**Folding chair for lawns, beaches and halls**

**Who and why**
- Hire firms and clubs set out hundreds of chairs by hand, on turf one day and a hall floor the next.
- They need an armless folding chair with a backrest that doesn't sink, is quick to set out and stores flat.

**Volume and cost**
- 100,000 a year.
- Works cost at most €15.

**Strength**
- 300 kg at rest where the hips settle, with no permanent bending, even on a floor without grip.
- 1,500 N, 100 mm behind the seat's front edge.
- 350 N pushed back against the middle of the backrest.
- If strength and mass conflict, strength comes first.

**Size and mass**
- Open: at most 520 mm wide and 600 mm deep.
- Seat: front 400 to 500 mm high, at least 340 mm wide.
- Folded: fits the 1,100 mm bay of existing trolleys.
- Stacked flat: each added chair takes at most 55 mm.
- At most 4 kg.

**Use**
- Opens and folds in one movement, with nothing to unlock and at most 50 N at the seat front.
- Carried folded in one hand, and stays shut.
- Under a 100 kg sitter, mean pressure on soft ground at most 0.1 MPa.
- Doesn't slide on smooth hall floors.

**Environment**
- Sun, rain, sand and frost. Rain must run off the seat.
- No furniture standard is called up beyond the loads above.

**Maker and suppliers**
- A mid-sized furniture maker working in wood, sheet, wire, tube and plastics, with machining, joining, upholstery and finishing. Foundries, extruders, toolmakers, textile firms and hardware dealers supply the rest.

**Design reasoning**

**What the loads ask for**

The hips settle about 190 mm ahead of the backrest's lower edge. I place the seat's main pivot 20 mm behind that point. 300 kg is 2,940 N. With ground contacts 225.5 mm ahead of the pivot and 248.5 mm behind it, the front takes 2,940 × 268.5/474 = 1,665 N, or 833 N a leg. If the floor has no grip, nothing but the frame resists spreading, and each front leg sees 833 × 225.5 = 188 N·m at the pivot. This moment sizes the chair.

**Standing on turf**

Four separate feet are the obvious choice. Under a 100 kg sitter each front foot carries about 280 N, so 0.1 MPa needs a 60 mm disc. That is thicker than the 55 mm allowed for a whole folded chair. Instead, each pair of legs is one U of tube whose bottom lies across the ground. Its straight run is 342 mm. Bedded to half its diameter it gives 22 × 342 = 7,520 mm², and the pressure is about 0.08 MPa with the chair's own weight. The bar also ties the two sides together.

**Folding without a latch**

If the seat is pinned to both pairs of legs, and these are pinned to each other, each side is a rigid triangle. One joint must slide or gain a link. A slot would weaken a loaded tube and collect sand, so I add a link.

On each side the seat turns on the front leg, and its rear turns on a tab on the rear leg. A link joins the legs above. The seat pivots are 105 mm apart, the link's front pivot is 54 mm up the front leg, and the link is 80 mm between holes. The last length, 85.5 mm, follows from the folded position, where the legs must lie parallel with their axes 23 mm apart.

A cap on top of each rear leg meets the back of the front leg when the chair is open. A sitter's weight presses it there harder, with about 1,500 N a side, so nothing needs locking. Folded, the cap's side meets the same tube and stops the motion after 114.5 degrees.

**Tube, and where it is thick**

The front leg needs a section modulus of 188,000/355 = 530 mm³ in S355 steel. I compare three ways to get it with some reserve:

- 25 × 1.5 mm tube gives 614 mm³, but the front frame weighs 1.66 kg.
- 22 mm tube with a 2.3 mm wall throughout gives 636 mm³, but weighs over 2 kg.
- 22 × 0.9 mm tube with a 20 × 1.5 mm liner only round the pivot gives 644 mm³ and weighs 1.35 kg.

The third wins. Stress at the pivot is 188,000/644 = 292 MPa, or about 300 MPa with the bolt hole taken off. The liner stops 250 mm below the pivot, where the moment has fallen to 84 N·m, or 277 MPa in the bare tube.

Aluminium would save some mass. A 22 mm tube would need a 3 mm wall in a hardened alloy, which costs more and softens beside welds. The €15 aim decides for steel.

The rear legs see 637 × 122 = 78 N·m below their tabs, 234 MPa in 22 × 1 mm tube, so they need no liners. The seat frame uses the front frame's tube with shorter liners. All three frames share one diameter and one 40 mm bend radius, so one set of bending dies serves.

**Seat and backrest**

A 0.8 mm steel seat pan weighs about 1.0 kg; a 2.5 mm polypropylene one weighs about 0.36 kg before ribs and skirt. At 100,000 a year an injection mould is worth its cost. The plastic can't span the frame alone, so three 15 × 20 mm steel braces cross it and the seat's ribs rest on them. The polypropylene is a light-stabilised impact copolymer, for sun and frost.

The backrest is moulded from the same plastic, with a 3.5 mm wall. Two sockets slide over the posts, and a blind rivet in each keeps the backrest on when the chair is carried by its hand hole.

**Pivots**

Bought 6.3 mm semi-tubular rivets serve the links. At the main seat pivot the force is about 1,950 N on a 13.5 mm arm between tube walls, 26 N·m. A 6.3 mm shank would see about 1,070 MPa. An 8 mm shoulder sees 523 MPa, against a yield of 940 MPa in class 10.9, so this bolt is made specially. The rear seat pivot has an 8 mm shoulder screw. Each nut's washer seats on the shoulder, so no nut squeezes a tube.

A wave washer on each main pivot adds the friction that holds the chair shut.

**Making it**

- Frames: mandrel-bent, pierced and powder coated. The front and seat frames are drilled across both sides after their liners are in, so the pivots line up.
- Liners: sawn tube. Bores of 20.1 to 20.3 mm and liners of 19.85 to 20.05 mm always slide together, provided the inner weld bead is removed.
- Braces: sawn, then coped to fit the rails.
- Links and tabs: stamped from 2.5 mm strip. One tab shape serves both sides.
- Seat, backrest, caps and pads: injection moulded. One soft pad fits both ground bars.
- Seat bolts and rear screws: cold headed, thread rolled, hardened and zinc plated.
- Bought: rivets, nuts, washers, nylon spacers and tube plugs.

**Order of assembly**

1. Weld the tabs, braces and liners; drill and coat.
2. Plug the seat frame, lay the seat over it, set its two forward rivets and add the spacers.
3. Push the caps into the rear legs and rivet the links through them.
4. Hold the seat between the front legs, press in the seat bolts and fit washers and nuts.
5. Bring in the rear frame, rivet the links to the front legs and fit the rear screws.
6. Push on and rivet the backrest, then snap on the pads.

**Check against the brief**

- 300 kg where the hips settle: to be tested. The sums give about 300 of 355 MPa in the front legs and in the worst-loaded brace. With the load some 30 mm further forward and no floor grip, I estimate that the legs pass yield. Before release the hips' place must be measured; if it lies that far forward, the leg liners need a thicker wall.
- 1,500 N near the front edge: to be tested. The rails see 750 × 155 = 116 N·m at the pivot, 181 MPa if the liners share it fully. I estimate that play between liner and rail can raise this to about 340 MPa, close to the yield of 355. If the rails stay bent, their liners must fit more closely.
- 350 N on the backrest: to be tested. The posts see 175 N × 210 mm above the caps, 122 MPa; the panel will give visibly.
- Open size: met, 457 mm wide and 515 mm deep, against 520 and 600 mm.
- Seat: met, 446 mm high at the front (400 to 500) and 385 mm wide (at least 340).
- Trolley bay: met, 974 mm folded, against 1,100 mm.
- Stacking: to be tested. The 22 mm tube and the 24 mm cap give 46 mm a chair, but the backrest's lower edge passes close to the next seat's nose; if they touch, that edge must be cut back.
- Mass: missed, 4.4 kg against 4 kg. Frames, liners and braces alone weigh 3.3 kg. Strength came first. Before release the buyer must accept 4.4 kg, or a steel stronger than S355 must take 0.4 kg out of the frames and liners, at a higher price and with springier legs. The model still has the S355 frames and liners, without this saving.
- One movement, nothing to unlock: met; the linkage moves as one and has no latch.
- 50 N to fold: to be tested. I estimate 40 N when new and 5 to 15 N once the spacers bed in. Higher friction could pass the limit on new chairs, and would call for softer wave washers.
- Carried in one hand, staying shut: to be tested, as it rests on the same friction. If bedded-in chairs fall open, a detent must be added.
- Ground pressure: met, about 0.08 MPa against 0.1.
- Grip on smooth floors: to be tested.
- Rain off the seat: met; its middle falls steadily to the rear. Each ground bar has its drain at its lowest point, as one pierced in line with the legs would leave a film of water about 0.5 mm deep in the front bar.
- Sun, sand, frost and rust: not shown. Powder hardly reaches the insides of tubes and liners, so rust there needs a test, as do the plastics' ageing and the pivots' wear in sand.
- €15: not costed, which must be done before release. Steel tube, shared bending tools, one tab, one pad and bought rivets serve it.

design.py (build123d, millimetres) builds the pieces and their assembly, and ends with product, the parts list, where each made piece names the folder of its shop programs. Its other words: bodies: what moves as one, the first standing still; joins: how the copies of a body hold; joints: a tree, each at 0 in the pose drawn; holds_by: the pair that keeps a setting, or hand, or load; lifted: off the floor for this move; stops: copies that meet at the end of a range; loops: pins that close a linkage; order: each copy with the way it comes from, and how far; show: about six seconds of the product at work; set: formed after fitting; seat: steadied by a rider; carries: the load of its use; yearly: how many are made in a year; spec: the ratings, loads, sizes and flows of such a product; tolerances: datums, sizes and fits that matter, by piece.

FILE: design.py
"""Folding lawn chair: three U frames of steel tube, a moulded seat and backrest, and a four-bar linkage a side."""

from functools import cache
from math import acos, asin, atan2, cos, degrees, hypot, radians, sin, sqrt, tan

from build123d import *


# Frames
TUBE, BEND_R = 22, 40
TUBE_WALL, REAR_WALL, DRAIN = 0.9, 1, 4  # the rear legs have no liners, and the thicker wall
LEG_Y = 211  # half the distance between the legs
FRONT_LEAN = 60
SEAT_PIVOT_AT = 451  # along the front leg, from the ground bar
LINER, LINER_WALL = 20, 1.5  # tube that lies inside the front legs and the rails where they are bent most
LEG_LINER, RAIL_LINER = (-250, 85), (-105, 55)  # their ends, from the seat pivot
BORE_BAND, LINER_BAND = [-0.1, 0.1], [-0.15, 0.05]  # tube is ordered to these, with its inner weld bead cut away, so that the liners slide in

# Linkage: A seat to front leg, B link to front leg, C link to rear leg, D seat to the rear leg's tab
AB, BC, AD = 54, 80, 105
SEAT_TILT = 5.5
LINK_W, STRIP = 18, 2.5
TAB_W, TAB_EYE = 30, 10.5
TAB_WRAP, TAB_HEEL, TAB_CORNER = 45, 3, 2  # the foot hugs the leg through this angle, and runs on straight
JOGGLE_AT, JOGGLE_ANGLE = 3.5, 45  # steps the tab inward, so that its screw passes the front leg

# Stop cap
CAP_D, CAP_H, CAP_ROUND, CAP_DRAFT, CAP_ABOVE_C = 24, 35, 9, 1, 20
STEM_L, STEM_PLAY, STEM_LEAD, STEM_ROOT, CAP_CORE, CAP_WALL = 36, 0.3, 0.6, 0.3, 16, 3.5
SADDLE_R = 11.5  # room for the leg's powder coat
CAP_WEB, WEB_DROP = 2, 14  # a web across the hollow carries the saddle's thrust down into the stem

# Ground pad, a soft clip round the bar that keeps the legs from spreading on a smooth floor
PAD_Y, PAD_L = 146, 28
PAD_WALL, PAD_DRAFT, PAD_GRIP, PAD_MOUTH = 2, 0.75, 1, 18  # drawn free, PAD_GRIP smaller than the bar
PEG, PEG_H, PEG_HOLE, BARB, BARB_TIP, BARB_H = 4.8, 2.1, 5, 6.2, 3.6, 2.5  # the barb catches inside the bar

# Seat frame, along its rails from A
SHELL_RIVET_AT = -122
RAIL_FRONT, RAIL_REAR, BRACES_AT = -215, 145, (-85, 23, 127)
BRACE_W, BRACE_H, BRACE_WALL, BRACE_CORNER = 15, 20, 1, 2  # rectangular tube on edge
COPE_CUT, VENT_Y = 6.5, 150  # a brace is sawn COPE_CUT short of each rail's axis
PLUG_HEAD, PLUG_DEEP, PLUG_SKIN, PLUG_FINS = 3, 11, 1.2, 4
PLUG_GRIP = 0.1  # as sold the fins are over 1 mm wider than the bore, and fold back; drawn as they sit

# Mouldings
WALL, BACK_WALL, DRAFT = 2.5, 3.5, 1.5
RIB_TIP, RIB_DRAFT = 1.1, 0.5

# Seat shell, from A
SEAT_Y, SEAT_FRONT, SEAT_BOW, SEAT_REAR = 192.5, -255, 15, 160
SEAT_CORNER, EAR_CORNER, SEAT_EDGE = 68, 12, 7
EAR_W, EAR_STEP, EAR_BLEND = 26, 5, 24
SEAT_ROWS = [  # x, height of the side edges, depth of the dish between them, height of the skirt's lower edge; rain runs off the rear
    (-266, 22, 2, 5), (-212, 41.5, 3.5, 10.5), (-158, 41, 6, 9), (-104, 32.5, 6.5, 1), (-50, 24.5, 5.5, -8),
    (4, 18.5, 4.5, -15), (58, 15, 4, -18.5), (112, 13.5, 4.5, -19.5), (166, 13.5, 6, -19)]
LAND_RIM, LAND_H = 2.2, 0.5  # flat seats round the holes; the rear ones guide the tabs
RIB_COUNT, RIB_PITCH = 7, 43  # as deep as the skirt
RAIL_PLAY, NOTCH_PLAY, SKIRT_PLAY = 1, 2, 3.5  # the two shell rivets place the shell; elsewhere it can stray and grow in the sun
NOTCH_FLARE = SEAT_TILT + DRAFT  # the notches lean with the rails and still leave the mould

# Backrest, along the posts from the sockets' mouths
BACK_AT = 237  # from A
BACK_H, BACK_CROWN, BACK_CORNER = 212, 34, 128
LIP_AT = 23  # in a stack of folded chairs the lip passes the next seat's nose
RIM_R, SOCKET_R = 14.5, 14.2
BACK_ROWS = [  # x, then depths behind the posts: the face in the middle, the rim's edge in the middle and at the sides
    (-10, 59, 70, -8), (29, 51, 59.5, -3), (68, 42, 50, 10), (107, 32.5, 40, 13),
    (146, 23.5, 32, 9), (185, 16.5, 32.5, 7), (224, 13, 41, 8)]
SOCKET_BORE, SOCKET_DEPTH = 22.5, 72  # the bore at the post's end; its draft widens it toward the mouth
SOCKET_LEAD, SOCKET_LEAD_L = 0.8, 5  # a cone that leads the post in
SOCKET_LEDGE, SOCKET_SLANT = 2, 45  # the post ends on a ledge, and the socket slants from there into the rim
BACK_RIVET_AT, BOSS_D, BOSS_H = 50, 11, 16
GRIP_AT, GRIP_H, GRIP_DEPTH = 168, 26, 33  # a hand hole with a collar behind it
GRIP_W, GRIP_ROUND = 90, 3

# Fasteners
RIVET, RIVET_HOLE, RIVET_BORE = 6.3, 6.7, 4.4  # quarter-inch semi-tubular rivets
OVAL_HEAD, TRUSS_HEAD, RIVET_HEAD_H = 11.1, 12.7, 2
CLINCH, CLINCH_H = 9.5, 1.2
SCREW_HEAD, SCREW_HEAD_H = 13, 2.7
SCREW, SCREW_PITCH, SCREW_L, BOLT_L = 6, 1, 40, 70  # M6
SHOULDER, SHOULDER_HOLE, END_PLAY = 8, 8.4, 0.4  # each nut's washer seats on the shoulder, which sets the pivot's length
NECK, NECK_L = 8.5, 4  # knurled, so that the seat bolt stands still in the leg
KNURL_BAND = [0, 0.2]  # over the straight knurl's crests, which cut into leg and liner and hold against the lock nut
NUT_AF, NUT_HEX, NUT_H = 10, 5.2, 7  # ISO 7040 M6
BLIND, BLIND_HEAD, BLIND_HEAD_H = 4.8, 9.5, 1.4  # ISO 15983 blind rivet
BLIND_HOLE, BLIND_BULB, BLIND_MANDREL = 4.9, 7, 3
POST_HOLE = 5.1  # takes the blind rivet once the post is coated
WASHER_D, WASHER_BORE, WASHER_T = 12, 6.4, 2  # holds the link clear of the cap and of the seat bolt's head
NUT_WASHER_D, THRUST_WASHER_D, STEEL_WASHER_T = 18, 16, 1.6  # ISO 7093 M6 and ISO 7089 M8
WAVE_D, WAVE_T, WAVE_H = 15, 0.8, 1.9  # DIN 137 B for M8, 3 high when free: it presses the rail against spacer and leg
SPACER_D = 14  # passes through the skirt and bears on the rail

SIDES = (-1, 1)
UP, DOWN = (Align.CENTER, Align.CENTER, Align.MIN), (Align.CENTER, Align.CENTER, Align.MAX)
FAR = 600  # a length that runs through the whole chair


def toward(angle):
    """The direction in the side plane that rises by this angle from +x."""
    return Vector(cos(radians(angle)), 0, sin(radians(angle)))


def slope(v):
    return degrees(atan2(v.Z, v.X))


def outward(at, side, y):
    """A place on a pivot's axis, y from the middle, with its z pointing out of that side."""
    return Pos(at.X, side * y, at.Z) * Rot(-90 * side, 0, 0)


# Worked out across the chair
LEG_OUT, LEG_IN = LEG_Y + TUBE / 2, LEG_Y - TUBE / 2
LAND_Y = SEAT_Y + LAND_H
RAIL_Y = SEAT_Y - WALL - RAIL_PLAY - TUBE / 2
RAIL_OUT, RAIL_IN = RAIL_Y + TUBE / 2, RAIL_Y - TUBE / 2
SPACER_L = LEG_IN - RAIL_OUT
LINK_OUT = LEG_OUT + WASHER_T + STRIP
BOLT_SEAT = RAIL_IN - STEEL_WASHER_T - WAVE_H  # where the seat bolt's shoulder ends
BOLT_SHOULDER_L = LEG_OUT - BOLT_SEAT
SHOULDER_L = LAND_Y - RAIL_IN + STRIP + 2 * END_PLAY
JOGGLE = LEG_IN - LAND_Y - END_PLAY - STRIP

# Worked out in the side plane. Folded, D lies on the front leg's axis and the caps touch the front legs.
TAB_REACH = (TUBE + CAP_D) / 2
C_ABOVE_TAB = AB + AD - sqrt(BC**2 - TAB_REACH**2)
CD = hypot(C_ABOVE_TAB, TAB_REACH)
FOLD = 180 - FRONT_LEAN - SEAT_TILT
BAR_Z = (TUBE - PAD_GRIP) / 2 + PAD_WALL
A = Vector(0, 0, BAR_Z + SEAT_PIVOT_AT * sin(radians(FRONT_LEAN)))
B = A + toward(FRONT_LEAN) * AB
D = A + toward(-SEAT_TILT) * AD
BD = (D - B).length
LINK_LEAN = slope(D - B) + degrees(acos((BC**2 + BD**2 - CD**2) / (2 * BC * BD)))
C = B + toward(LINK_LEAN) * BC
REAR_LEAN = slope(C - D) + degrees(asin(TAB_REACH / CD))
LINK_PIVOT_AT = (C.Z - BAR_Z) / sin(radians(REAR_LEAN))  # along the rear leg, from the ground bar
FRONT_L = SEAT_PIVOT_AT + BACK_AT + SOCKET_DEPTH
REAR_L = LINK_PIVOT_AT + CAP_ABOVE_C
POST_RIVET_AT = SEAT_PIVOT_AT + BACK_AT + BACK_RIVET_AT
LEG_HOLES = [(0, SHOULDER_HOLE), (AB, RIVET_HOLE)]  # from A
FRONT_HOLES = [(SEAT_PIVOT_AT + x, hole) for x, hole in LEG_HOLES]
REAR_HOLES = [(LINK_PIVOT_AT, RIVET_HOLE)]
RAIL_HOLES = [(SHELL_RIVET_AT, RIVET_HOLE), (0, SHOULDER_HOLE), (AD, SHOULDER_HOLE)]
RAIL_DRAIN_AT = RAIL_REAR - PLUG_DEEP - DRAIN
SKIRT_HOLES = [(SHELL_RIVET_AT, RIVET_HOLE), (0, SPACER_D + SKIRT_PLAY), (AD, SHOULDER + SKIRT_PLAY)]
SOCKET_MOUTH = SOCKET_BORE + 2 * SOCKET_DEPTH * tan(radians(RIB_DRAFT))

# The joggle's two bends have an inside radius of one thickness
JOGGLE_TANGENT = 1.5 * STRIP * tan(radians(JOGGLE_ANGLE / 2))
JOGGLE_END = JOGGLE_AT + 2 * JOGGLE_TANGENT + JOGGLE / tan(radians(JOGGLE_ANGLE))
TAB_FLARE = degrees(atan2(TAB_W / 2, TAB_REACH - JOGGLE_END) - asin(TAB_EYE / hypot(TAB_W / 2, TAB_REACH - JOGGLE_END)))

# Each frame lies along its own x, with z to the front (the seat frame: up)
FRONT = Pos(A - toward(FRONT_LEAN) * SEAT_PIVOT_AT) * Rot(0, -FRONT_LEAN, 0)
REAR = Pos(C - toward(REAR_LEAN) * LINK_PIVOT_AT) * Rot(0, -REAR_LEAN, 0)
RAILS = Rot(0, SEAT_TILT, 0)
BACK = FRONT * Pos(SEAT_PIVOT_AT + BACK_AT, 0, -TUBE / 2) * Rot(0, RIB_DRAFT, 0) * Pos(0, 0, SOCKET_MOUTH / 2)  # riveted, the bores' rear sides lie on the posts
CAP = REAR * Pos(REAR_L, 0, 0) * Rot(0, 90, 0)
SADDLE = CAP.inverse() * Pos(B) * Rot(0, 90 - FRONT_LEAN, 0) * Pos(TUBE / 2 - SADDLE_R, 0, 0)  # along the front leg, touching its back


def u_frame(half, bar, end, wall, holes):
    """A U of tube in the XY plane, open toward +x, with holes (x, diameter) across both legs."""
    with BuildPart() as frame:
        with BuildLine():
            FilletPolyline((end, -half), (bar, -half), (bar, half), (end, half), radius=BEND_R)
        with BuildSketch(Plane.YZ.offset(end)), Locations((-half, 0)):
            Circle(TUBE / 2)
            Circle(TUBE / 2 - wall, mode=Mode.SUBTRACT)
        sweep()
        for x, hole in holes:
            with Locations((x, 0)):
                Cylinder(hole / 2, FAR, rotation=(90, 0, 0), mode=Mode.SUBTRACT)
    return frame.part


def leg_frame(length, lean, wall, holes):
    """A leg frame, with two peg holes under its ground bar, and a drain where the bar is lowest on the open chair."""
    with BuildPart() as frame:
        add(u_frame(LEG_Y, 0, length, wall, holes))
        with BuildSketch(Plane.YZ), GridLocations(2 * PAD_Y, 0, 2, 1):
            Circle(PEG_HOLE / 2)
        extrude(amount=-TUBE, mode=Mode.SUBTRACT)
        with Locations(Rot(0, lean, 0)):
            Cylinder(DRAIN / 2, TUBE, align=DOWN, mode=Mode.SUBTRACT)
    return frame.part


def make_front_frame():
    with BuildPart() as frame:
        add(leg_frame(FRONT_L, FRONT_LEAN, TUBE_WALL, FRONT_HOLES))
        with Locations((POST_RIVET_AT, -LEG_Y), (POST_RIVET_AT, LEG_Y)):
            Cylinder(POST_HOLE / 2, TUBE, align=DOWN, mode=Mode.SUBTRACT)
    return frame.part


def make_rear_frame():
    return leg_frame(REAR_L, REAR_LEAN, REAR_WALL, REAR_HOLES)


def make_seat_frame():
    with BuildPart() as frame:
        add(u_frame(RAIL_Y, RAIL_FRONT, RAIL_REAR, TUBE_WALL, RAIL_HOLES))
        with Locations([(RAIL_DRAIN_AT, side * RAIL_Y) for side in SIDES]):
            Cylinder(DRAIN / 2, TUBE, align=DOWN, mode=Mode.SUBTRACT)
    return frame.part


def liner(ends, holes):
    """A straight tube along x, with the pivot holes of the tube that it lies in."""
    with BuildPart() as tube:
        with BuildSketch(Plane.YZ.offset(ends[0])):
            Circle(LINER / 2)
            Circle(LINER / 2 - LINER_WALL, mode=Mode.SUBTRACT)
        extrude(amount=ends[1] - ends[0])
        for x, hole in holes:
            with Locations((x, 0)):
                Cylinder(hole / 2, TUBE, rotation=(90, 0, 0), mode=Mode.SUBTRACT)
    return tube.part


def make_leg_liner():
    return liner(LEG_LINER, LEG_HOLES)


def make_rail_liner():
    return liner(RAIL_LINER, LEG_HOLES[:1])


def make_brace():
    with BuildPart() as brace:
        with BuildSketch(Plane.XZ):
            RectangleRounded(BRACE_W, BRACE_H, BRACE_CORNER)
            offset(amount=-BRACE_WALL, mode=Mode.SUBTRACT)
        extrude(amount=RAIL_Y - COPE_CUT, both=True)
        with GridLocations(0, 2 * RAIL_Y, 1, 2):
            Cylinder(TUBE / 2, 2 * BRACE_W, rotation=(0, 90, 0), mode=Mode.SUBTRACT)
        with GridLocations(0, 2 * VENT_Y, 1, 2):
            Hole(DRAIN / 2)
    return brace.part


def make_link():
    with BuildPart() as link:
        with BuildSketch():
            SlotCenterToCenter(BC, LINK_W)
            with GridLocations(BC, 0, 2, 1):
                Circle(RIVET_HOLE / 2, mode=Mode.SUBTRACT)
        extrude(amount=STRIP)
    return link.part


def make_pivot_tab():
    low, high = STRIP / 2, JOGGLE + STRIP / 2
    with BuildPart() as tab:
        with BuildSketch(Plane.XZ):
            with BuildLine():
                FilletPolyline((0, low), (JOGGLE_AT + JOGGLE_TANGENT, low), (JOGGLE_END - JOGGLE_TANGENT, high),
                               (TAB_REACH + TAB_EYE, high), radius=1.5 * STRIP)
                wrap = CenterArc((0, -TUBE / 2), TUBE / 2 + low, 90, TAB_WRAP)
                PolarLine(wrap @ 1, TAB_HEEL, direction=wrap % 1)
                offset(amount=STRIP / 2)
            make_face()
        extrude(amount=TAB_W, both=True)
        with BuildSketch():
            with BuildLine():
                eye = CenterArc((TAB_REACH, 0), TAB_EYE, TAB_FLARE - 90, 180 - 2 * TAB_FLARE)
                Polyline(eye @ 1, (JOGGLE_END, TAB_W / 2), (-TUBE, TAB_W / 2), (-TUBE, -TAB_W / 2), (JOGGLE_END, -TAB_W / 2), eye @ 0)
            make_face()
            with Locations((TAB_REACH, 0)):
                Circle(SHOULDER_HOLE / 2, mode=Mode.SUBTRACT)
        extrude(amount=TAB_W, both=True, mode=Mode.INTERSECT)
        split(bisect_by=Plane((0, 0, -TUBE / 2), z_dir=toward(TAB_WRAP)).offset(-TAB_HEEL))
        fillet(tab.faces().sort_by(Axis((0, 0, 0), toward(TAB_WRAP)))[0].edges().group_by(SortBy.LENGTH)[0], TAB_CORNER)
    return tab.part


@cache
def cap_head():
    with BuildPart() as head:
        with BuildSketch():
            Circle(CAP_D / 2)
        extrude(amount=CAP_H, taper=CAP_DRAFT)
        fillet(head.edges().sort_by(Axis.Z)[-1], CAP_ROUND)
        with Locations(SADDLE):
            Cylinder(SADDLE_R, FAR, mode=Mode.SUBTRACT)
    return head.part


@cache
def cap_hollow():
    with BuildPart() as hollow:
        with BuildSketch(Plane.XY.offset(-STEM_L)):
            Circle(CAP_CORE / 2)
        extrude(amount=STEM_L + CAP_H - CAP_WALL, taper=CAP_DRAFT)
        fillet(hollow.edges().sort_by(Axis.Z)[-1], CAP_ROUND - CAP_WALL)
        with BuildSketch(Plane.XY.offset(-WEB_DROP)):
            Rectangle(CAP_D, CAP_WEB)
        extrude(amount=WEB_DROP + CAP_H, taper=-RIB_DRAFT, mode=Mode.SUBTRACT)
        with Locations(SADDLE):
            Cylinder(SADDLE_R + CAP_WALL, FAR, mode=Mode.SUBTRACT)
    return hollow.part


def make_stop_cap():
    with BuildPart() as cap:
        Cylinder((TUBE - STEM_PLAY) / 2 - REAR_WALL, STEM_L, align=DOWN)
        chamfer(cap.edges().sort_by(Axis.Z)[0], STEM_LEAD)
        add(cap_head())
        fillet(cap.edges().filter_by_position(Axis.Z, 0, 0).sort_by(SortBy.RADIUS)[0], STEM_ROOT)
        add(cap_hollow(), mode=Mode.SUBTRACT)
        with Locations((0, 0, -CAP_ABOVE_C)):  # the link rivet pins the cap with its saddle forward
            Cylinder(RIVET_HOLE / 2, CAP_D, rotation=(90, 0, 0), mode=Mode.SUBTRACT)
    return cap.part


def make_ground_pad():
    with BuildPart() as pad:
        with BuildSketch():
            Circle(BAR_Z)
            Circle((TUBE - PAD_GRIP) / 2, mode=Mode.SUBTRACT)
            with Locations((sqrt(TUBE**2 - PAD_MOUTH**2) / 2, 0)):
                Rectangle(TUBE, 2 * TUBE, align=(Align.MIN, Align.CENTER), mode=Mode.SUBTRACT)
        extrude(amount=PAD_L / 2, taper=PAD_DRAFT)
        mirror(about=Plane.XY)
        with Locations(Plane.YZ.offset(PEG_H - TUBE / 2)):
            Cylinder(PEG / 2, PEG_H + PAD_WALL / 4, align=DOWN)
            Cone(BARB / 2, BARB_TIP / 2, BARB_H, align=UP)
    return pad.part


def arched(rows, half):
    """All that lies under a face of arcs across the chair; rows: x, z in the middle, z at half to either side."""
    y, floor = half + 30, -150
    with BuildPart() as body:
        for x, middle, side in rows:
            radius = (half**2 + (side - middle) ** 2) / (2 * (side - middle))
            z = middle + radius - sqrt(radius**2 - y**2)
            with BuildSketch(Plane.YZ.offset(x)):
                with BuildLine():
                    ThreePointArc((-y, z), (0, middle), (y, z))
                    Polyline((y, z), (y, floor), (-y, floor), (-y, z))
                make_face()
        loft()
    return body.part


def on_skirt(x, side, y=LAND_Y):
    return outward(toward(-SEAT_TILT) * x, side, y)


def seat_body(inset):
    """The seat as a solid, inset from its outer faces, running on below the skirt."""
    below, corner_x = 30, SEAT_FRONT + SEAT_BOW
    rear = [(SEAT_REAR, SEAT_Y), (SEAT_REAR, SEAT_Y - EAR_W), (SEAT_REAR - EAR_STEP, SEAT_Y - EAR_W - EAR_BLEND)]
    top = arched([(x, edge - dish - inset, edge - inset) for x, edge, dish, _ in SEAT_ROWS], SEAT_Y)
    with BuildPart() as body:
        with BuildSketch(Plane(Pos(0, 0, -below) * RAILS)) as plan:
            with BuildLine():
                ThreePointArc((corner_x, -SEAT_Y), (SEAT_FRONT, 0), (corner_x, SEAT_Y))
                Polyline((corner_x, SEAT_Y), *rear, *[(x, -y) for x, y in rear[::-1]], (corner_x, -SEAT_Y))
            make_face()
            fillet(plan.vertices().filter_by(lambda v: v.X < 0), SEAT_CORNER)
            fillet(plan.vertices().filter_by(lambda v: v.X > 0 and abs(v.Y) > SEAT_Y - 1), EAR_CORNER)
            fillet(plan.vertices().filter_by(lambda v: v.X > 0 and abs(v.Y) < SEAT_Y - EAR_W + 1), 2 * EAR_BLEND)
            offset(amount=below * tan(radians(DRAFT)) - inset)
        extrude(amount=3 * below, dir=(0, 0, 1), taper=DRAFT)
        add(top, mode=Mode.INTERSECT)
        fillet(body.faces().filter_by(lambda f: f.normal_at().Z > 0.9).edges(), SEAT_EDGE - inset)
    return body.part


@cache
def seat_outside():
    with BuildPart() as body:
        add(seat_body(0))
        for x, hole in SKIRT_HOLES:
            with Locations([on_skirt(x, side) for side in SIDES]):
                Cylinder(hole / 2 + LAND_RIM, WALL / 2, align=DOWN)
    return body.part


@cache
def seat_parting():
    """All that lies below the skirt's edge."""
    line = [(x, z) for x, _, _, z in SEAT_ROWS]
    (x0, z0), (x1, z1) = line[0], line[-1]
    with BuildPart() as below:
        with BuildSketch(Plane.XZ):
            with BuildLine():
                Spline(line)
                Polyline((x1, z1), (FAR, z1), (FAR, -FAR), (-FAR, -FAR), (-FAR, z0), (x0, z0))
            make_face()
        extrude(amount=FAR, both=True)
    return below.part


@cache
def seat_underside():
    """The room under the shell. Long ribs straddle the front bar and the braces; low ones bear on top of every tube."""
    below, rise = 20, 50
    with BuildPart() as ribs:
        with BuildSketch(Plane(RAILS).offset(-below)), GridLocations(0, RIB_PITCH, 1, RIB_COUNT):
            Rectangle(FAR, RIB_TIP)
        extrude(amount=rise, taper=-RIB_DRAFT)
        for x, w, h, corner in ((RAIL_FRONT, TUBE, TUBE, TUBE / 2), *((x, BRACE_W, BRACE_H, BRACE_CORNER) for x in BRACES_AT)):
            roof = w / 2 + NOTCH_PLAY - corner * (1 - tan(radians(45 - NOTCH_FLARE / 2)))
            with BuildSketch(Plane(RAILS * Pos(x, 0, h / 2) * Rot(90, 0, 0))) as notch:
                Trapezoid(2 * (roof + rise * tan(radians(NOTCH_FLARE))), rise, 90 - NOTCH_FLARE, align=(Align.CENTER, Align.MAX))
                fillet(notch.vertices().group_by(Axis.Y)[-1], corner)
            extrude(amount=FAR, both=True, mode=Mode.SUBTRACT)
            with BuildSketch(Plane(RAILS).offset(h / 2)), Locations((x, 0)):
                Rectangle(RIB_TIP, (RIB_COUNT - 1) * RIB_PITCH)
            extrude(amount=rise, dir=(0, 0, 1), taper=-RIB_DRAFT)
        with BuildSketch(Plane(RAILS).offset(TUBE / 2)), GridLocations(0, 2 * RAIL_Y, 1, 2):
            Rectangle(FAR, RIB_TIP)
        extrude(amount=rise, taper=-RIB_DRAFT)
    with BuildPart() as room:
        add(seat_body(WALL))
        add(ribs.part, mode=Mode.SUBTRACT)
        add(seat_parting())
    return room.part


def make_seat():
    with BuildPart() as seat:
        add(seat_outside())
        add(seat_underside(), mode=Mode.SUBTRACT)
        for x, hole in SKIRT_HOLES:
            with Locations([on_skirt(x, side) for side in SIDES]):
                Cylinder(hole / 2, 2 * WALL, align=DOWN, mode=Mode.SUBTRACT)
    return seat.part

@cache
def back_body(inset):
    """The backrest as a solid, inset from its outer faces, running on behind the rim."""
    behind, y, corner_x, rows = 80, LEG_Y + RIM_R, BACK_H - BACK_CROWN, []
    lower = [(-1, y), (-1, LEG_Y - RIM_R - 1), (LIP_AT, LEG_Y - RIM_R - LIP_AT)]
    for x, depth, _, _ in BACK_ROWS:  # each arc of the dished face touches the round of both rims
        radius = (LEG_Y**2 + depth**2 - RIM_R**2) / (2 * (RIM_R + depth))
        rows.append((x, -depth - inset, radius - depth - sqrt((radius + inset) ** 2 - LEG_Y**2)))
    face = arched(rows, LEG_Y)
    with BuildPart() as body:
        with BuildSketch(Plane.XY.offset(-behind)) as plan:
            with BuildLine():
                ThreePointArc((corner_x, -y), (BACK_H, 0), (corner_x, y))
                Polyline((corner_x, y), *lower, *[(u, -v) for u, v in lower[::-1]], (corner_x, -y))
            make_face()
            fillet(plan.vertices().group_by(Axis.X)[-1], BACK_CORNER)
            fillet(plan.vertices().group_by(Axis.X)[1], 2 * LIP_AT)
            offset(amount=behind * tan(radians(DRAFT)) - inset, kind=Kind.INTERSECTION)
        extrude(amount=1.5 * behind, taper=DRAFT)
        add(face, mode=Mode.INTERSECT)
        front = body.faces().filter_by(lambda f: f.normal_at().Z > 0.8)
        fillet(front.edges().filter_by(lambda e: e.center().X > 2 * LIP_AT), RIM_R - inset)
    return body.part


def grip_plug(grow):
    """The hand hole, grown by a wall, from the collar's edge forward."""
    with BuildPart() as plug:
        with BuildSketch(Plane.XY.offset(-GRIP_DEPTH)), Locations((GRIP_AT, 0)):
            SlotOverall(GRIP_W + 2 * grow, GRIP_H + 2 * grow, rotation=90)
        extrude(amount=GRIP_DEPTH, taper=-DRAFT)
    return plug.part


@cache
def back_outside():
    with BuildPart() as body:
        add(back_body(0))
        add(grip_plug(0), mode=Mode.SUBTRACT)
        fillet(body.faces().filter_by(lambda f: f.inner_wires())[0].inner_wires()[0].edges(), GRIP_ROUND)
    return body.part


@cache
def back_parting():
    """All that lies behind the rim's edge, which runs along the widest line of each socket."""
    with BuildPart() as behind:
        add(arched([(x, -middle, -side) for x, _, middle, side in BACK_ROWS], LEG_Y))
        split(bisect_by=Plane.XY, keep=Keep.BOTTOM)
    return behind.part


@cache
def back_rear():
    """The room behind the panel, less the sockets, their rivet bosses and the hand hole's collar."""
    with BuildPart() as sockets:
        with BuildSketch(Plane.YZ.offset(-1)), Locations((LEG_Y, 0)):
            Circle(SOCKET_R)
            Trapezoid(2 * (SOCKET_R + RIM_R * tan(radians(DRAFT))), RIM_R, 90 + DRAFT, align=(Align.CENTER, Align.MIN))
        extrude(amount=BACK_H / 2)
        split(bisect_by=Plane((SOCKET_DEPTH + WALL, 0, -SOCKET_BORE / 2), z_dir=toward(-SOCKET_SLANT)), keep=Keep.BOTTOM)
        with BuildSketch(Plane.XY.offset(-BOSS_H)), Locations((BACK_RIVET_AT, LEG_Y)):
            Circle(BOSS_D / 2)
        extrude(amount=BOSS_H / 2, taper=-DRAFT)
        mirror(about=Plane.XZ)
    with BuildPart() as room:
        add(back_body(BACK_WALL))
        add(back_parting())
        add(sockets.part, mode=Mode.SUBTRACT)
        add(grip_plug(WALL), mode=Mode.SUBTRACT)
    return room.part


@cache
def socket_bores():
    ledge = SOCKET_LEDGE - SOCKET_BORE / 2
    tip = SOCKET_DEPTH + (RIM_R - ledge) * tan(radians(SOCKET_SLANT))
    with BuildPart() as bores:
        with BuildSketch(Plane.YZ), Locations((LEG_Y, 0)):
            Circle(SOCKET_MOUTH / 2)
        extrude(amount=tip, taper=RIB_DRAFT)
        with BuildSketch(Plane.XZ):
            Polygon((SOCKET_DEPTH, -RIM_R), (tip, -RIM_R), (tip, RIM_R), (SOCKET_DEPTH, ledge), align=None)
        extrude(amount=FAR, both=True, mode=Mode.SUBTRACT)
        with Locations(Plane.YZ * Pos(LEG_Y, 0, 0)):
            Cone(SOCKET_MOUTH / 2 + SOCKET_LEAD, SOCKET_BORE / 2, SOCKET_LEAD_L, align=UP)
        mirror(about=Plane.XZ)
    return bores.part


def make_backrest():
    with BuildPart() as back:
        add(back_outside())
        add(back_rear(), mode=Mode.SUBTRACT)
        split(bisect_by=Plane.YZ)
        add(socket_bores(), mode=Mode.SUBTRACT)
        with Locations((BACK_RIVET_AT, 0)), GridLocations(0, 2 * LEG_Y, 1, 2):
            Cylinder(BLIND_HOLE / 2, BOSS_H, align=DOWN, mode=Mode.SUBTRACT)
    return back.part


def dome_radius(d, h):
    """The top three quarters of a fastener's head are domed."""
    return (d**2 / 4 + (0.75 * h) ** 2) / (1.5 * h)


def domed_head(d, h):
    with BuildPart() as head:
        Cylinder(d / 2, h, align=UP)
        with Locations((0, 0, h - dome_radius(d, h))):
            Sphere(dome_radius(d, h), mode=Mode.INTERSECT)
    return head.part


def rivet(head, grip):
    """A semi-tubular rivet as set, its end rolled over."""
    with BuildPart() as part:
        add(domed_head(head, RIVET_HEAD_H))
        Cylinder(RIVET / 2, grip, align=DOWN)
        with Locations((0, 0, -grip)):
            Cylinder(CLINCH / 2, CLINCH_H, align=DOWN)
            Cylinder(RIVET_BORE / 2, CLINCH_H, align=DOWN, mode=Mode.SUBTRACT)
        fillet(part.edges().group_by(Axis.Z)[0], 0.75 * CLINCH_H)
    return part.part


def make_link_rivet():
    return rivet(TRUSS_HEAD, LINK_OUT - LEG_IN)


def make_shell_rivet():
    return rivet(OVAL_HEAD, LAND_Y - RAIL_IN)


def make_back_rivet():
    """A blind rivet as set, swollen behind the post's wall."""
    bulb_at = BOSS_H - TUBE / 2 + TUBE_WALL + BLIND / 2
    with BuildPart() as part:
        add(domed_head(BLIND_HEAD, BLIND_HEAD_H))
        Cylinder(BLIND_MANDREL / 2, BLIND_HEAD_H, align=UP, mode=Mode.SUBTRACT)
        Cylinder(BLIND / 2, bulb_at, align=DOWN)
        with Locations((0, 0, -bulb_at)):
            Sphere(BLIND_BULB / 2)
    return part.part


def cross_recess(head):
    """The corners of the recess in a head of this diameter, and its depth."""
    arm, half = head / 4, head / 20
    quarter = [(arm, -half), (arm, half), (half, half)]
    return [(x * c - y * s, x * s + y * c) for c, s in ((1, 0), (0, 1), (-1, 0), (0, -1)) for x, y in quarter], head / 6


def shoulder_screw(length, shoulder):
    with BuildPart() as part:
        Cylinder(SCREW / 2, length, align=DOWN)
        chamfer(part.edges().sort_by(Axis.Z)[0], SCREW_PITCH / 2)
        Cylinder(SHOULDER / 2, shoulder, align=DOWN)
        add(domed_head(SCREW_HEAD, SCREW_HEAD_H))
    return part.part


def make_seat_bolt():
    with BuildPart() as part:
        add(shoulder_screw(BOLT_L, BOLT_SHOULDER_L))
        Cylinder(NECK / 2, NECK_L, align=DOWN)
    return part.part


def make_pivot_screw():
    corners, depth = cross_recess(SCREW_HEAD)
    with BuildPart() as part:
        add(shoulder_screw(SCREW_L, SHOULDER_L))
        with BuildSketch(Plane.XY.offset(SCREW_HEAD_H)):
            Polygon(*corners)
        extrude(amount=-depth, mode=Mode.SUBTRACT)
    return part.part


def make_lock_nut():
    with BuildPart() as nut:
        with BuildSketch():
            RegularPolygon(NUT_AF / 2, 6, major_radius=False)
        extrude(amount=NUT_HEX)
        Cylinder(0.47 * NUT_AF, NUT_H, align=UP)
        Cylinder(SCREW / 2, NUT_H, align=UP, mode=Mode.SUBTRACT)
    return nut.part


def ring(d, bore, length):
    with BuildPart() as part:
        with BuildSketch():
            Circle(d / 2)
            Circle(bore / 2, mode=Mode.SUBTRACT)
        extrude(amount=length)
    return part.part


def make_link_washer():
    return ring(WASHER_D, WASHER_BORE, WASHER_T)


def make_nut_washer():
    return ring(NUT_WASHER_D, WASHER_BORE, STEEL_WASHER_T)


def make_thrust_washer():
    return ring(THRUST_WASHER_D, SHOULDER_HOLE, STEEL_WASHER_T)


def make_wave_washer():
    wave, turns = (WAVE_H - WAVE_T) / 2, [radians(10 * k) for k in range(36)]
    rims = [Edge.make_spline([(d / 2 * cos(a), d / 2 * sin(a), wave + wave * cos(3 * a)) for a in turns], periodic=True)
            for d in (SHOULDER_HOLE, WAVE_D)]
    with BuildPart() as washer:
        extrude(Face.make_surface_from_curves(*rims), amount=WAVE_T, dir=(0, 0, 1))
    return washer.part


def make_spacer():
    return ring(SPACER_D, SHOULDER_HOLE, SPACER_L)


def make_tube_plug():
    bore = TUBE / 2 - TUBE_WALL
    with BuildPart() as plug:
        Cylinder(TUBE / 2, PLUG_HEAD, align=UP)
        fillet(plug.edges().sort_by(Axis.Z)[-1], PLUG_SKIN)
        Cylinder(bore - PLUG_SKIN, PLUG_DEEP, align=DOWN)
        with Locations([(0, 0, -PLUG_DEEP * (k + 1) / (PLUG_FINS + 1)) for k in range(PLUG_FINS)]):
            Cylinder(bore + PLUG_GRIP / 2, 0.75 * PLUG_SKIN)
        Cylinder(bore - 2 * PLUG_SKIN, PLUG_DEEP, align=DOWN, mode=Mode.SUBTRACT)
    return plug.part


if __name__ == "__main__":
    link, tab, cap, pad, brace = make_link(), make_pivot_tab(), make_stop_cap(), make_ground_pad(), make_brace()
    leg_liner, rail_liner = make_leg_liner(), make_rail_liner()
    link_rivet, seat_bolt, shell_rivet = make_link_rivet(), make_seat_bolt(), make_shell_rivet()
    pivot_screw, back_rivet, nut, plug = make_pivot_screw(), make_back_rivet(), make_lock_nut(), make_tube_plug()
    link_washer, nut_washer, spacer = make_link_washer(), make_nut_washer(), make_spacer()
    thrust_washer, wave_washer = make_thrust_washer(), make_wave_washer()
    nut_seats = [(D, RAIL_IN - STEEL_WASHER_T), (A, BOLT_SEAT - STEEL_WASHER_T)]
    assembly = Compound(children=[
        FRONT * make_front_frame(),  # Front frame-1
        REAR * make_rear_frame(),  # Rear frame-1
        Pos(A) * RAILS * make_seat_frame(),  # Seat frame-1
        *[FRONT * Pos(SEAT_PIVOT_AT, s * LEG_Y, 0) * leg_liner for s in SIDES],  # Leg liner
        *[Pos(A) * RAILS * Pos(0, s * RAIL_Y, 0) * rail_liner for s in SIDES],  # Rail liner
        *[Pos(A) * RAILS * Pos(x, 0, 0) * brace for x in BRACES_AT],  # Brace
        *[Pos(A) * RAILS * Pos(RAIL_REAR, s * RAIL_Y, 0) * Rot(0, 90, 0) * plug for s in SIDES],  # Tube plug
        Pos(A) * make_seat(),  # Seat-1
        BACK * make_backrest(),  # Backrest-1
        *[outward((B + C) / 2, s, LEG_OUT + WASHER_T) * Rot(0, 0, -s * LINK_LEAN) * link for s in SIDES],  # Link
        *[REAR * Location(Plane((LINK_PIVOT_AT - C_ABOVE_TAB, s * LEG_IN, 0), (0, 0, 1), (0, -s, 0))) * tab for s in SIDES],  # Pivot tab
        *[Pos(0, s * LEG_Y, 0) * CAP * cap for s in SIDES],  # Stop cap
        *[frame * Pos(0, s * PAD_Y, 0) * Rot(90, 0, 0) * pad for frame in (FRONT, REAR) for s in SIDES],  # Ground pad
        *[outward(at, s, LINK_OUT) * link_rivet for at in (B, C) for s in SIDES],  # Link rivet
        *[outward(A, s, LEG_OUT) * seat_bolt for s in SIDES],  # Seat bolt
        *[Pos(A) * on_skirt(SHELL_RIVET_AT, s) * shell_rivet for s in SIDES],  # Shell rivet
        *[outward(D, s, RAIL_IN + SHOULDER_L) * pivot_screw for s in SIDES],  # Pivot screw
        *[outward(at, s, y) * nut_washer for at, y in nut_seats for s in SIDES],  # Nut washer
        *[outward(at, s, y) * Rot(180, 0, 0) * nut for at, y in nut_seats for s in SIDES],  # Lock nut
        *[outward(at, s, LEG_OUT) * link_washer for at in (B, C) for s in SIDES],  # Link washer
        *[outward(A, s, RAIL_OUT) * spacer for s in SIDES],  # Spacer
        *[outward(A, s, BOLT_SEAT + WAVE_H) * thrust_washer for s in SIDES],  # Thrust washer
        *[outward(A, s, BOLT_SEAT) * wave_washer for s in SIDES],  # Wave washer
        *[BACK * Pos(BACK_RIVET_AT, s * LEG_Y, -BOSS_H) * Rot(180, 0, 0) * back_rivet for s in SIDES],  # Back rivet
    ])


def copies(name, *numbers):
    return [f"{name}-{n}" for n in numbers or (1, 2)]


def from_sides(name, first=1, way=1, travel=70):
    """Two steps: a near copy and a far one go in from outside (way 1) or from inside (-1)."""
    return [{"put": [f"{name}-{first + k}"], "from": [0, way * side, 0], "travel": travel} for k, side in enumerate(SIDES)]


def bores(x, y):
    """The bores of a frame's two legs, beside the pivot at x."""
    return [{"at": [x - TUBE, side * y, 0], "d": TUBE - 2 * TUBE_WALL, "size": BORE_BAND} for side in SIDES]


TUBE_STEEL, LINK_STEEL, TAB_STEEL = "structural steel S355", "mild steel S235", "structural steel S355"  # E355 tube and S355MC strip
SCREW_STEEL = "bolt steel 23MnB4"  # class 10.9
SHELL_PLASTIC, CAP_PLASTIC, PAD_PLASTIC = "PP", "PP-GF30", "TPE"  # all white and light-stabilised; the pads 90 Shore A
PAINT, PLASTIC, ZINC = "#eceef1 paint", "#eeebe8 plastic", "zinc steel"  # the paint is white powder
ACROSS = [0, 1, 0]
RATING = 2940

product = {
    "name": "Folding lawn chair",
    "yearly": 100000,
    "pieces": {
        "Front frame": {"folder": "front_frame", "material": TUBE_STEEL, "finish": PAINT},
        "Rear frame": {"folder": "rear_frame", "material": TUBE_STEEL, "finish": PAINT},
        "Seat frame": {"folder": "seat_frame", "material": TUBE_STEEL, "finish": PAINT},
        "Leg liner": {"folder": "leg_liner", "material": TUBE_STEEL, "finish": PAINT},
        "Rail liner": {"folder": "rail_liner", "material": TUBE_STEEL, "finish": PAINT},
        "Brace": {"folder": "brace", "material": TUBE_STEEL, "finish": PAINT},
        "Link": {"folder": "link", "material": LINK_STEEL, "finish": PAINT},
        "Pivot tab": {"folder": "pivot_tab", "material": TAB_STEEL, "finish": PAINT},
        "Seat": {"folder": "seat", "material": SHELL_PLASTIC, "finish": PLASTIC},  # PP impact copolymer, for frost
        "Backrest": {"folder": "backrest", "material": SHELL_PLASTIC, "finish": PLASTIC},  # PP impact copolymer, for frost
        "Stop cap": {"folder": "stop_cap", "material": CAP_PLASTIC, "finish": PLASTIC},
        "Ground pad": {"folder": "ground_pad", "material": PAD_PLASTIC, "finish": PLASTIC},
        "Seat bolt": {"folder": "seat_bolt", "material": SCREW_STEEL, "finish": ZINC},
        "Pivot screw": {"folder": "pivot_screw", "material": SCREW_STEEL, "finish": ZINC},
        "Link rivet": {"bought": "semi-tubular rivet 6.3 x 30, truss head, steel, painted", "material": ZINC, "finish": PAINT, "set": True},
        "Shell rivet": {"bought": "semi-tubular rivet 6.3 x 30, oval head, steel", "material": ZINC, "finish": ZINC, "set": True},
        "Lock nut": {"bought": "ISO7040 M6"},
        "Nut washer": {"bought": "large or penny washer ISO7093 M6, 18 x 1.6, zinc steel", "material": ZINC, "finish": ZINC},
        "Thrust washer": {"bought": "ISO7089 M8"},
        "Wave washer": {"bought": "wave spring washer DIN137 B 8.4 x 15 x 0.8, for M8", "material": "stainless spring steel 301", "finish": "bright steel"},
        "Back rivet": {"bought": "blind rivet ISO 15983 4.8 x 10, dome, stainless, grip 4 to 6", "material": "stainless steel 304", "finish": "bright steel", "set": True},
        "Link washer": {"bought": "plastic washer M6, 6.4 x 12 x 2, nylon", "material": "pa66", "finish": "white nylon"},
        "Spacer": {"bought": "round spacer M8 x 11, bore 8.4, outside 14, nylon", "material": "pa66", "finish": "white nylon"},
        "Tube plug": {"bought": "tube end plug or cap, plug for tube dia. 22 x 0.8-2.5", "material": "polyethylene", "finish": PLASTIC},
    },
    "bodies": {
        "front legs": ["Front frame-1"],
        "seat": ["Seat-1", "Seat frame-1", *copies("Rail liner"), *copies("Brace", 1, 2, 3), *copies("Tube plug"), *copies("Shell rivet"),
                 *copies("Pivot screw"), *copies("Nut washer"), *copies("Lock nut"), *copies("Thrust washer")],
        "rear legs": ["Rear frame-1", *copies("Pivot tab"), *copies("Stop cap"), *copies("Ground pad", 3, 4),
                      *copies("Link rivet", 3, 4), *copies("Link washer", 3, 4)],
        "near link": ["Link-1"],
        "far link": ["Link-2"],
    },
    "joins": [
        *[[c, "Rear frame-1", "weld"] for c in copies("Pivot tab")],  # MIG; no beads are drawn
        *[[c, "Seat frame-1", "weld"] for c in copies("Brace", 1, 2, 3)],  # TIG, for the thin rails; no beads are drawn
        *[[c, "Front frame-1", "weld"] for c in copies("Leg liner")],  # a TIG spot through the outer wall keeps each liner in place for drilling
        *[[c, "Seat frame-1", "weld"] for c in copies("Rail liner")],
        *[[c, "Seat frame-1", "press"] for c in copies("Tube plug")],
        *[[c, "Front frame-1", "press"] for c in copies("Seat bolt")],
        *[[*pair, "press"] for pair in zip(copies("Seat bolt"), copies("Leg liner"))],
        *[[c, "Front frame-1", "snap"] for c in copies("Ground pad")],
        *[[c, "Rear frame-1", "snap"] for c in copies("Ground pad", 3, 4)],
        *[[c, "Front frame-1", "stake"] for c in copies("Link rivet") + copies("Back rivet")],  # every stake is a rivet's set end
        *[[c, "Rear frame-1", "stake"] for c in copies("Link rivet", 3, 4)],
        *[[c, "Seat frame-1", "stake"] for c in copies("Shell rivet")],
    ],
    "joints": [
        {"name": "fold", "type": "hinge", "on": "front legs", "moves": "seat", "at": A, "axis": ACROSS, "range": [0, FOLD],
         "lifted": True, "holds_by": ["Wave washer-1", "Thrust washer-1"]},
        # These three follow the fold through the loops, and never turn all round
        {"name": "rear pivot", "type": "hinge", "on": "seat", "moves": "rear legs", "at": D, "axis": ACROSS},
        {"name": "near link pivot", "type": "hinge", "on": "front legs", "moves": "near link", "at": B + (0, -LEG_OUT, 0), "axis": ACROSS},
        {"name": "far link pivot", "type": "hinge", "on": "front legs", "moves": "far link", "at": B + (0, LEG_OUT, 0), "axis": ACROSS},
    ],
    "loops": [
        {"between": ["near link", "rear legs"], "at": C + (0, -LEG_OUT, 0), "axis": ACROSS},
        {"between": ["far link", "rear legs"], "at": C + (0, LEG_OUT, 0), "axis": ACROSS},
    ],
    "stops": [{"joint": "fold", "at": at, "between": ["Stop cap-1", "Front frame-1"]} for at in (0, FOLD)],  # both caps meet; one is named
    "order": [  # the frames are drilled and powder coated between their welds and the next step
        {"group": "rear legs", "steps": [
            {"put": ["Rear frame-1"]},
            *from_sides("Pivot tab", way=-1),
            {"put": copies("Stop cap"), "from": toward(REAR_LEAN), "travel": 45},
            *from_sides("Link washer", 3),
            *from_sides("Link"),
            *from_sides("Link rivet", 3),
        ]},
        {"group": "seat", "steps": [
            {"put": ["Seat frame-1"]},
            {"put": copies("Rail liner"), "from": toward(-SEAT_TILT), "travel": 260},
            {"put": copies("Brace", 1, 2, 3), "from": toward(-SEAT_TILT), "travel": 260},
            {"put": copies("Tube plug"), "from": toward(-SEAT_TILT), "travel": 20},
            {"put": ["Seat-1"], "from": [0, 0, 1], "travel": 60},
            *from_sides("Shell rivet"),
            *from_sides("Spacer"),
        ]},
        {"put": ["Front frame-1"]},
        {"put": copies("Leg liner"), "from": toward(FRONT_LEAN), "travel": 560},
        {"put": ["@seat"], "from": [-1, 0, 0], "travel": 220},
        *from_sides("Seat bolt", travel=80),
        *from_sides("Thrust washer", way=-1, travel=18),
        *from_sides("Wave washer", way=-1, travel=18),
        *from_sides("Nut washer", 3, way=-1, travel=15),
        *from_sides("Lock nut", 3, way=-1, travel=15),
        {"put": ["@rear legs"], "from": [1, 0, 0], "travel": 200},
        {"put": copies("Link washer"), "from": toward(FRONT_LEAN + 90), "travel": 30},
        *from_sides("Link rivet"),
        *from_sides("Pivot screw"),
        *from_sides("Nut washer", way=-1, travel=15),
        *from_sides("Lock nut", way=-1, travel=15),
        {"put": ["Backrest-1"], "from": toward(FRONT_LEAN), "travel": 100},
        {"put": copies("Back rivet"), "from": toward(FRONT_LEAN - 90), "travel": 25},
        {"put": copies("Ground pad"), "from": -toward(FRONT_LEAN), "travel": 30},
        {"put": copies("Ground pad", 3, 4), "from": -toward(REAR_LEAN), "travel": 30},
    ],
    "show": [{"move": {"fold": FOLD}, "seconds": 3}, {"move": {"fold": 0}, "seconds": 3}],
    "tolerances": {
        "Seat bolt": {"features": [{"at": [NECK / 2, 0, -NECK_L / 2], "size": KNURL_BAND}]},
        "Front frame": {"features": bores(SEAT_PIVOT_AT, LEG_Y)},
        "Seat frame": {"features": bores(0, RAIL_Y)},
        **{name: {"features": [{"at": [-TUBE, 0, LINER / 2], "size": LINER_BAND}]} for name in ("Leg liner", "Rail liner")},
    },
    "carries": [{"on": ["Seat-1"], "newtons": RATING}],
    "spec": {"size": [499, 448, 775], "grams": 3400, "use": "outdoor",
             "loads": [{"on": "Seat-1", "newtons": RATING, "way": [0, 0, -1], "at": [-20, 0, 417]}]},
}
